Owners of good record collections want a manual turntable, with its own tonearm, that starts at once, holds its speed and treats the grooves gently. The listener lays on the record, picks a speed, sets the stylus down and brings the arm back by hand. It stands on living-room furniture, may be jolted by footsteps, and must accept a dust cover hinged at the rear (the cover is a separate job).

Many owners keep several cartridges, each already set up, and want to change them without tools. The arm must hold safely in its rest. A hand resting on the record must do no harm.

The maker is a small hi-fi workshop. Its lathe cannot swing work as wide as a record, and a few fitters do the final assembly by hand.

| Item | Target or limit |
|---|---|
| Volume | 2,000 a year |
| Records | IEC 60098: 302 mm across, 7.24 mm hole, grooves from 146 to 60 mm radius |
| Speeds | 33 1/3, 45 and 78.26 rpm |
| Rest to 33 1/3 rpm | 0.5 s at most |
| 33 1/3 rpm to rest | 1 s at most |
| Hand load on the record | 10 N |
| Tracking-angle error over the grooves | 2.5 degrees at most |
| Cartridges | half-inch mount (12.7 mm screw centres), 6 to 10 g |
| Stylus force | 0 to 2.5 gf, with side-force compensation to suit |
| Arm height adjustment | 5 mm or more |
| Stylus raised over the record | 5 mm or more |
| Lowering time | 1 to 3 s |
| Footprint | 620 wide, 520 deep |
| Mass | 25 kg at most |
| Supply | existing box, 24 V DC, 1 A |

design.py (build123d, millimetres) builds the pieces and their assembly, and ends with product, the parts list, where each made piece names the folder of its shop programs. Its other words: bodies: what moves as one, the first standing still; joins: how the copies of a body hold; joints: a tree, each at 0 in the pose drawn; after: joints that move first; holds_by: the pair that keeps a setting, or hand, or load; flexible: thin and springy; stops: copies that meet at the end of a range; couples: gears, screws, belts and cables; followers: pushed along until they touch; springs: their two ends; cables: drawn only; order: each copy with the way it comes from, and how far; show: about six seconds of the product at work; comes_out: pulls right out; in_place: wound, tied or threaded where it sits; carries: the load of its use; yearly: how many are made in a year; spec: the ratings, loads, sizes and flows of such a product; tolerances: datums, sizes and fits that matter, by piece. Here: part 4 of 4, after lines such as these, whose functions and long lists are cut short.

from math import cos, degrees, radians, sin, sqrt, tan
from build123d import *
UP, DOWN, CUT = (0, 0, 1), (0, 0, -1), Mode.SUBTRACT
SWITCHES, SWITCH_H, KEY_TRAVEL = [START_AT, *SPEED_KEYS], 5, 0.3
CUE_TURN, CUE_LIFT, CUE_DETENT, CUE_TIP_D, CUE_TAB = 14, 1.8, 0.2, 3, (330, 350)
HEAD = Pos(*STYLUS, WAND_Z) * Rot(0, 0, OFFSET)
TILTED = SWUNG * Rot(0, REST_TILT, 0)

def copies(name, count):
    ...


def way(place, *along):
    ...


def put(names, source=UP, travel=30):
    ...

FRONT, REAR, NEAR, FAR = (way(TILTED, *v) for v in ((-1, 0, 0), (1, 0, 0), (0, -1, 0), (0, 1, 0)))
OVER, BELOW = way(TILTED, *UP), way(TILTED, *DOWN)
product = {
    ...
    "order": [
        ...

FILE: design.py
        put("@armboard", UP, 70), put(copies("Armboard screw", 4), UP, 90),
        {"group": "wand unit", "steps": [
            put("Saddle-1"), put("Wand plug-1", FAR), put("Saddle screw-1", OVER), put("Wand-1", FRONT), put("Nose cone-1", FRONT, 200), put("Headshell-1", FRONT),
            put("Headshell screw-1", BELOW), put("Stub-1", REAR), put("Weight rod-1", REAR, 50),
            {"group": "counterweight", "steps": [
                put("Weight carrier-1"), put("Weight grip-1", FRONT), put("Weight screw-1", OVER), put("Weight-1", REAR), put("Damper pin-1", BELOW),
                put("Damper spring-1", OVER), put("Damper screw-1", OVER),
                # The case is filled mouth upward, so that its glue face stays dry, and the mass is lowered into it
                {"group": "filled case", "steps": [put("Weight case-1"), {"put": ["Damper oil-1"], "in_place": "poured"}]}, put("@filled case", REAR, 40)]},
            put("@counterweight", REAR, 50), put("Rod pin-1", NEAR),
            {"group": "cartridge", "steps": [put("Cartridge-1"), put(copies("Cartridge tag", 4), way(TILTED * HEAD, 1, 0, 0))]},
            put("@cartridge", BELOW), put(copies("Cartridge screw", 2), OVER)]},
        put("@wand unit", NEAR, 120)],
    "show": [
        {"move": {"speed 33": KEY_TRAVEL}, "seconds": 0.2},
        {"move": {"speed 33": 0, "start": KEY_TRAVEL}, "light": True, "seconds": 0.2},
        {"move": {"start": 0, "spin": 160, "cue": CUE_TURN}, "seconds": 0.8, "steady": True},
        {"move": {"spin": 460, "swing": 28}, "seconds": 1.5, "steady": True},
        {"move": {"spin": 660, "cue": 5}, "seconds": 1, "steady": True},
        {"move": {"spin": 1160, "swing": 46}, "seconds": 2.5, "steady": True}],
}
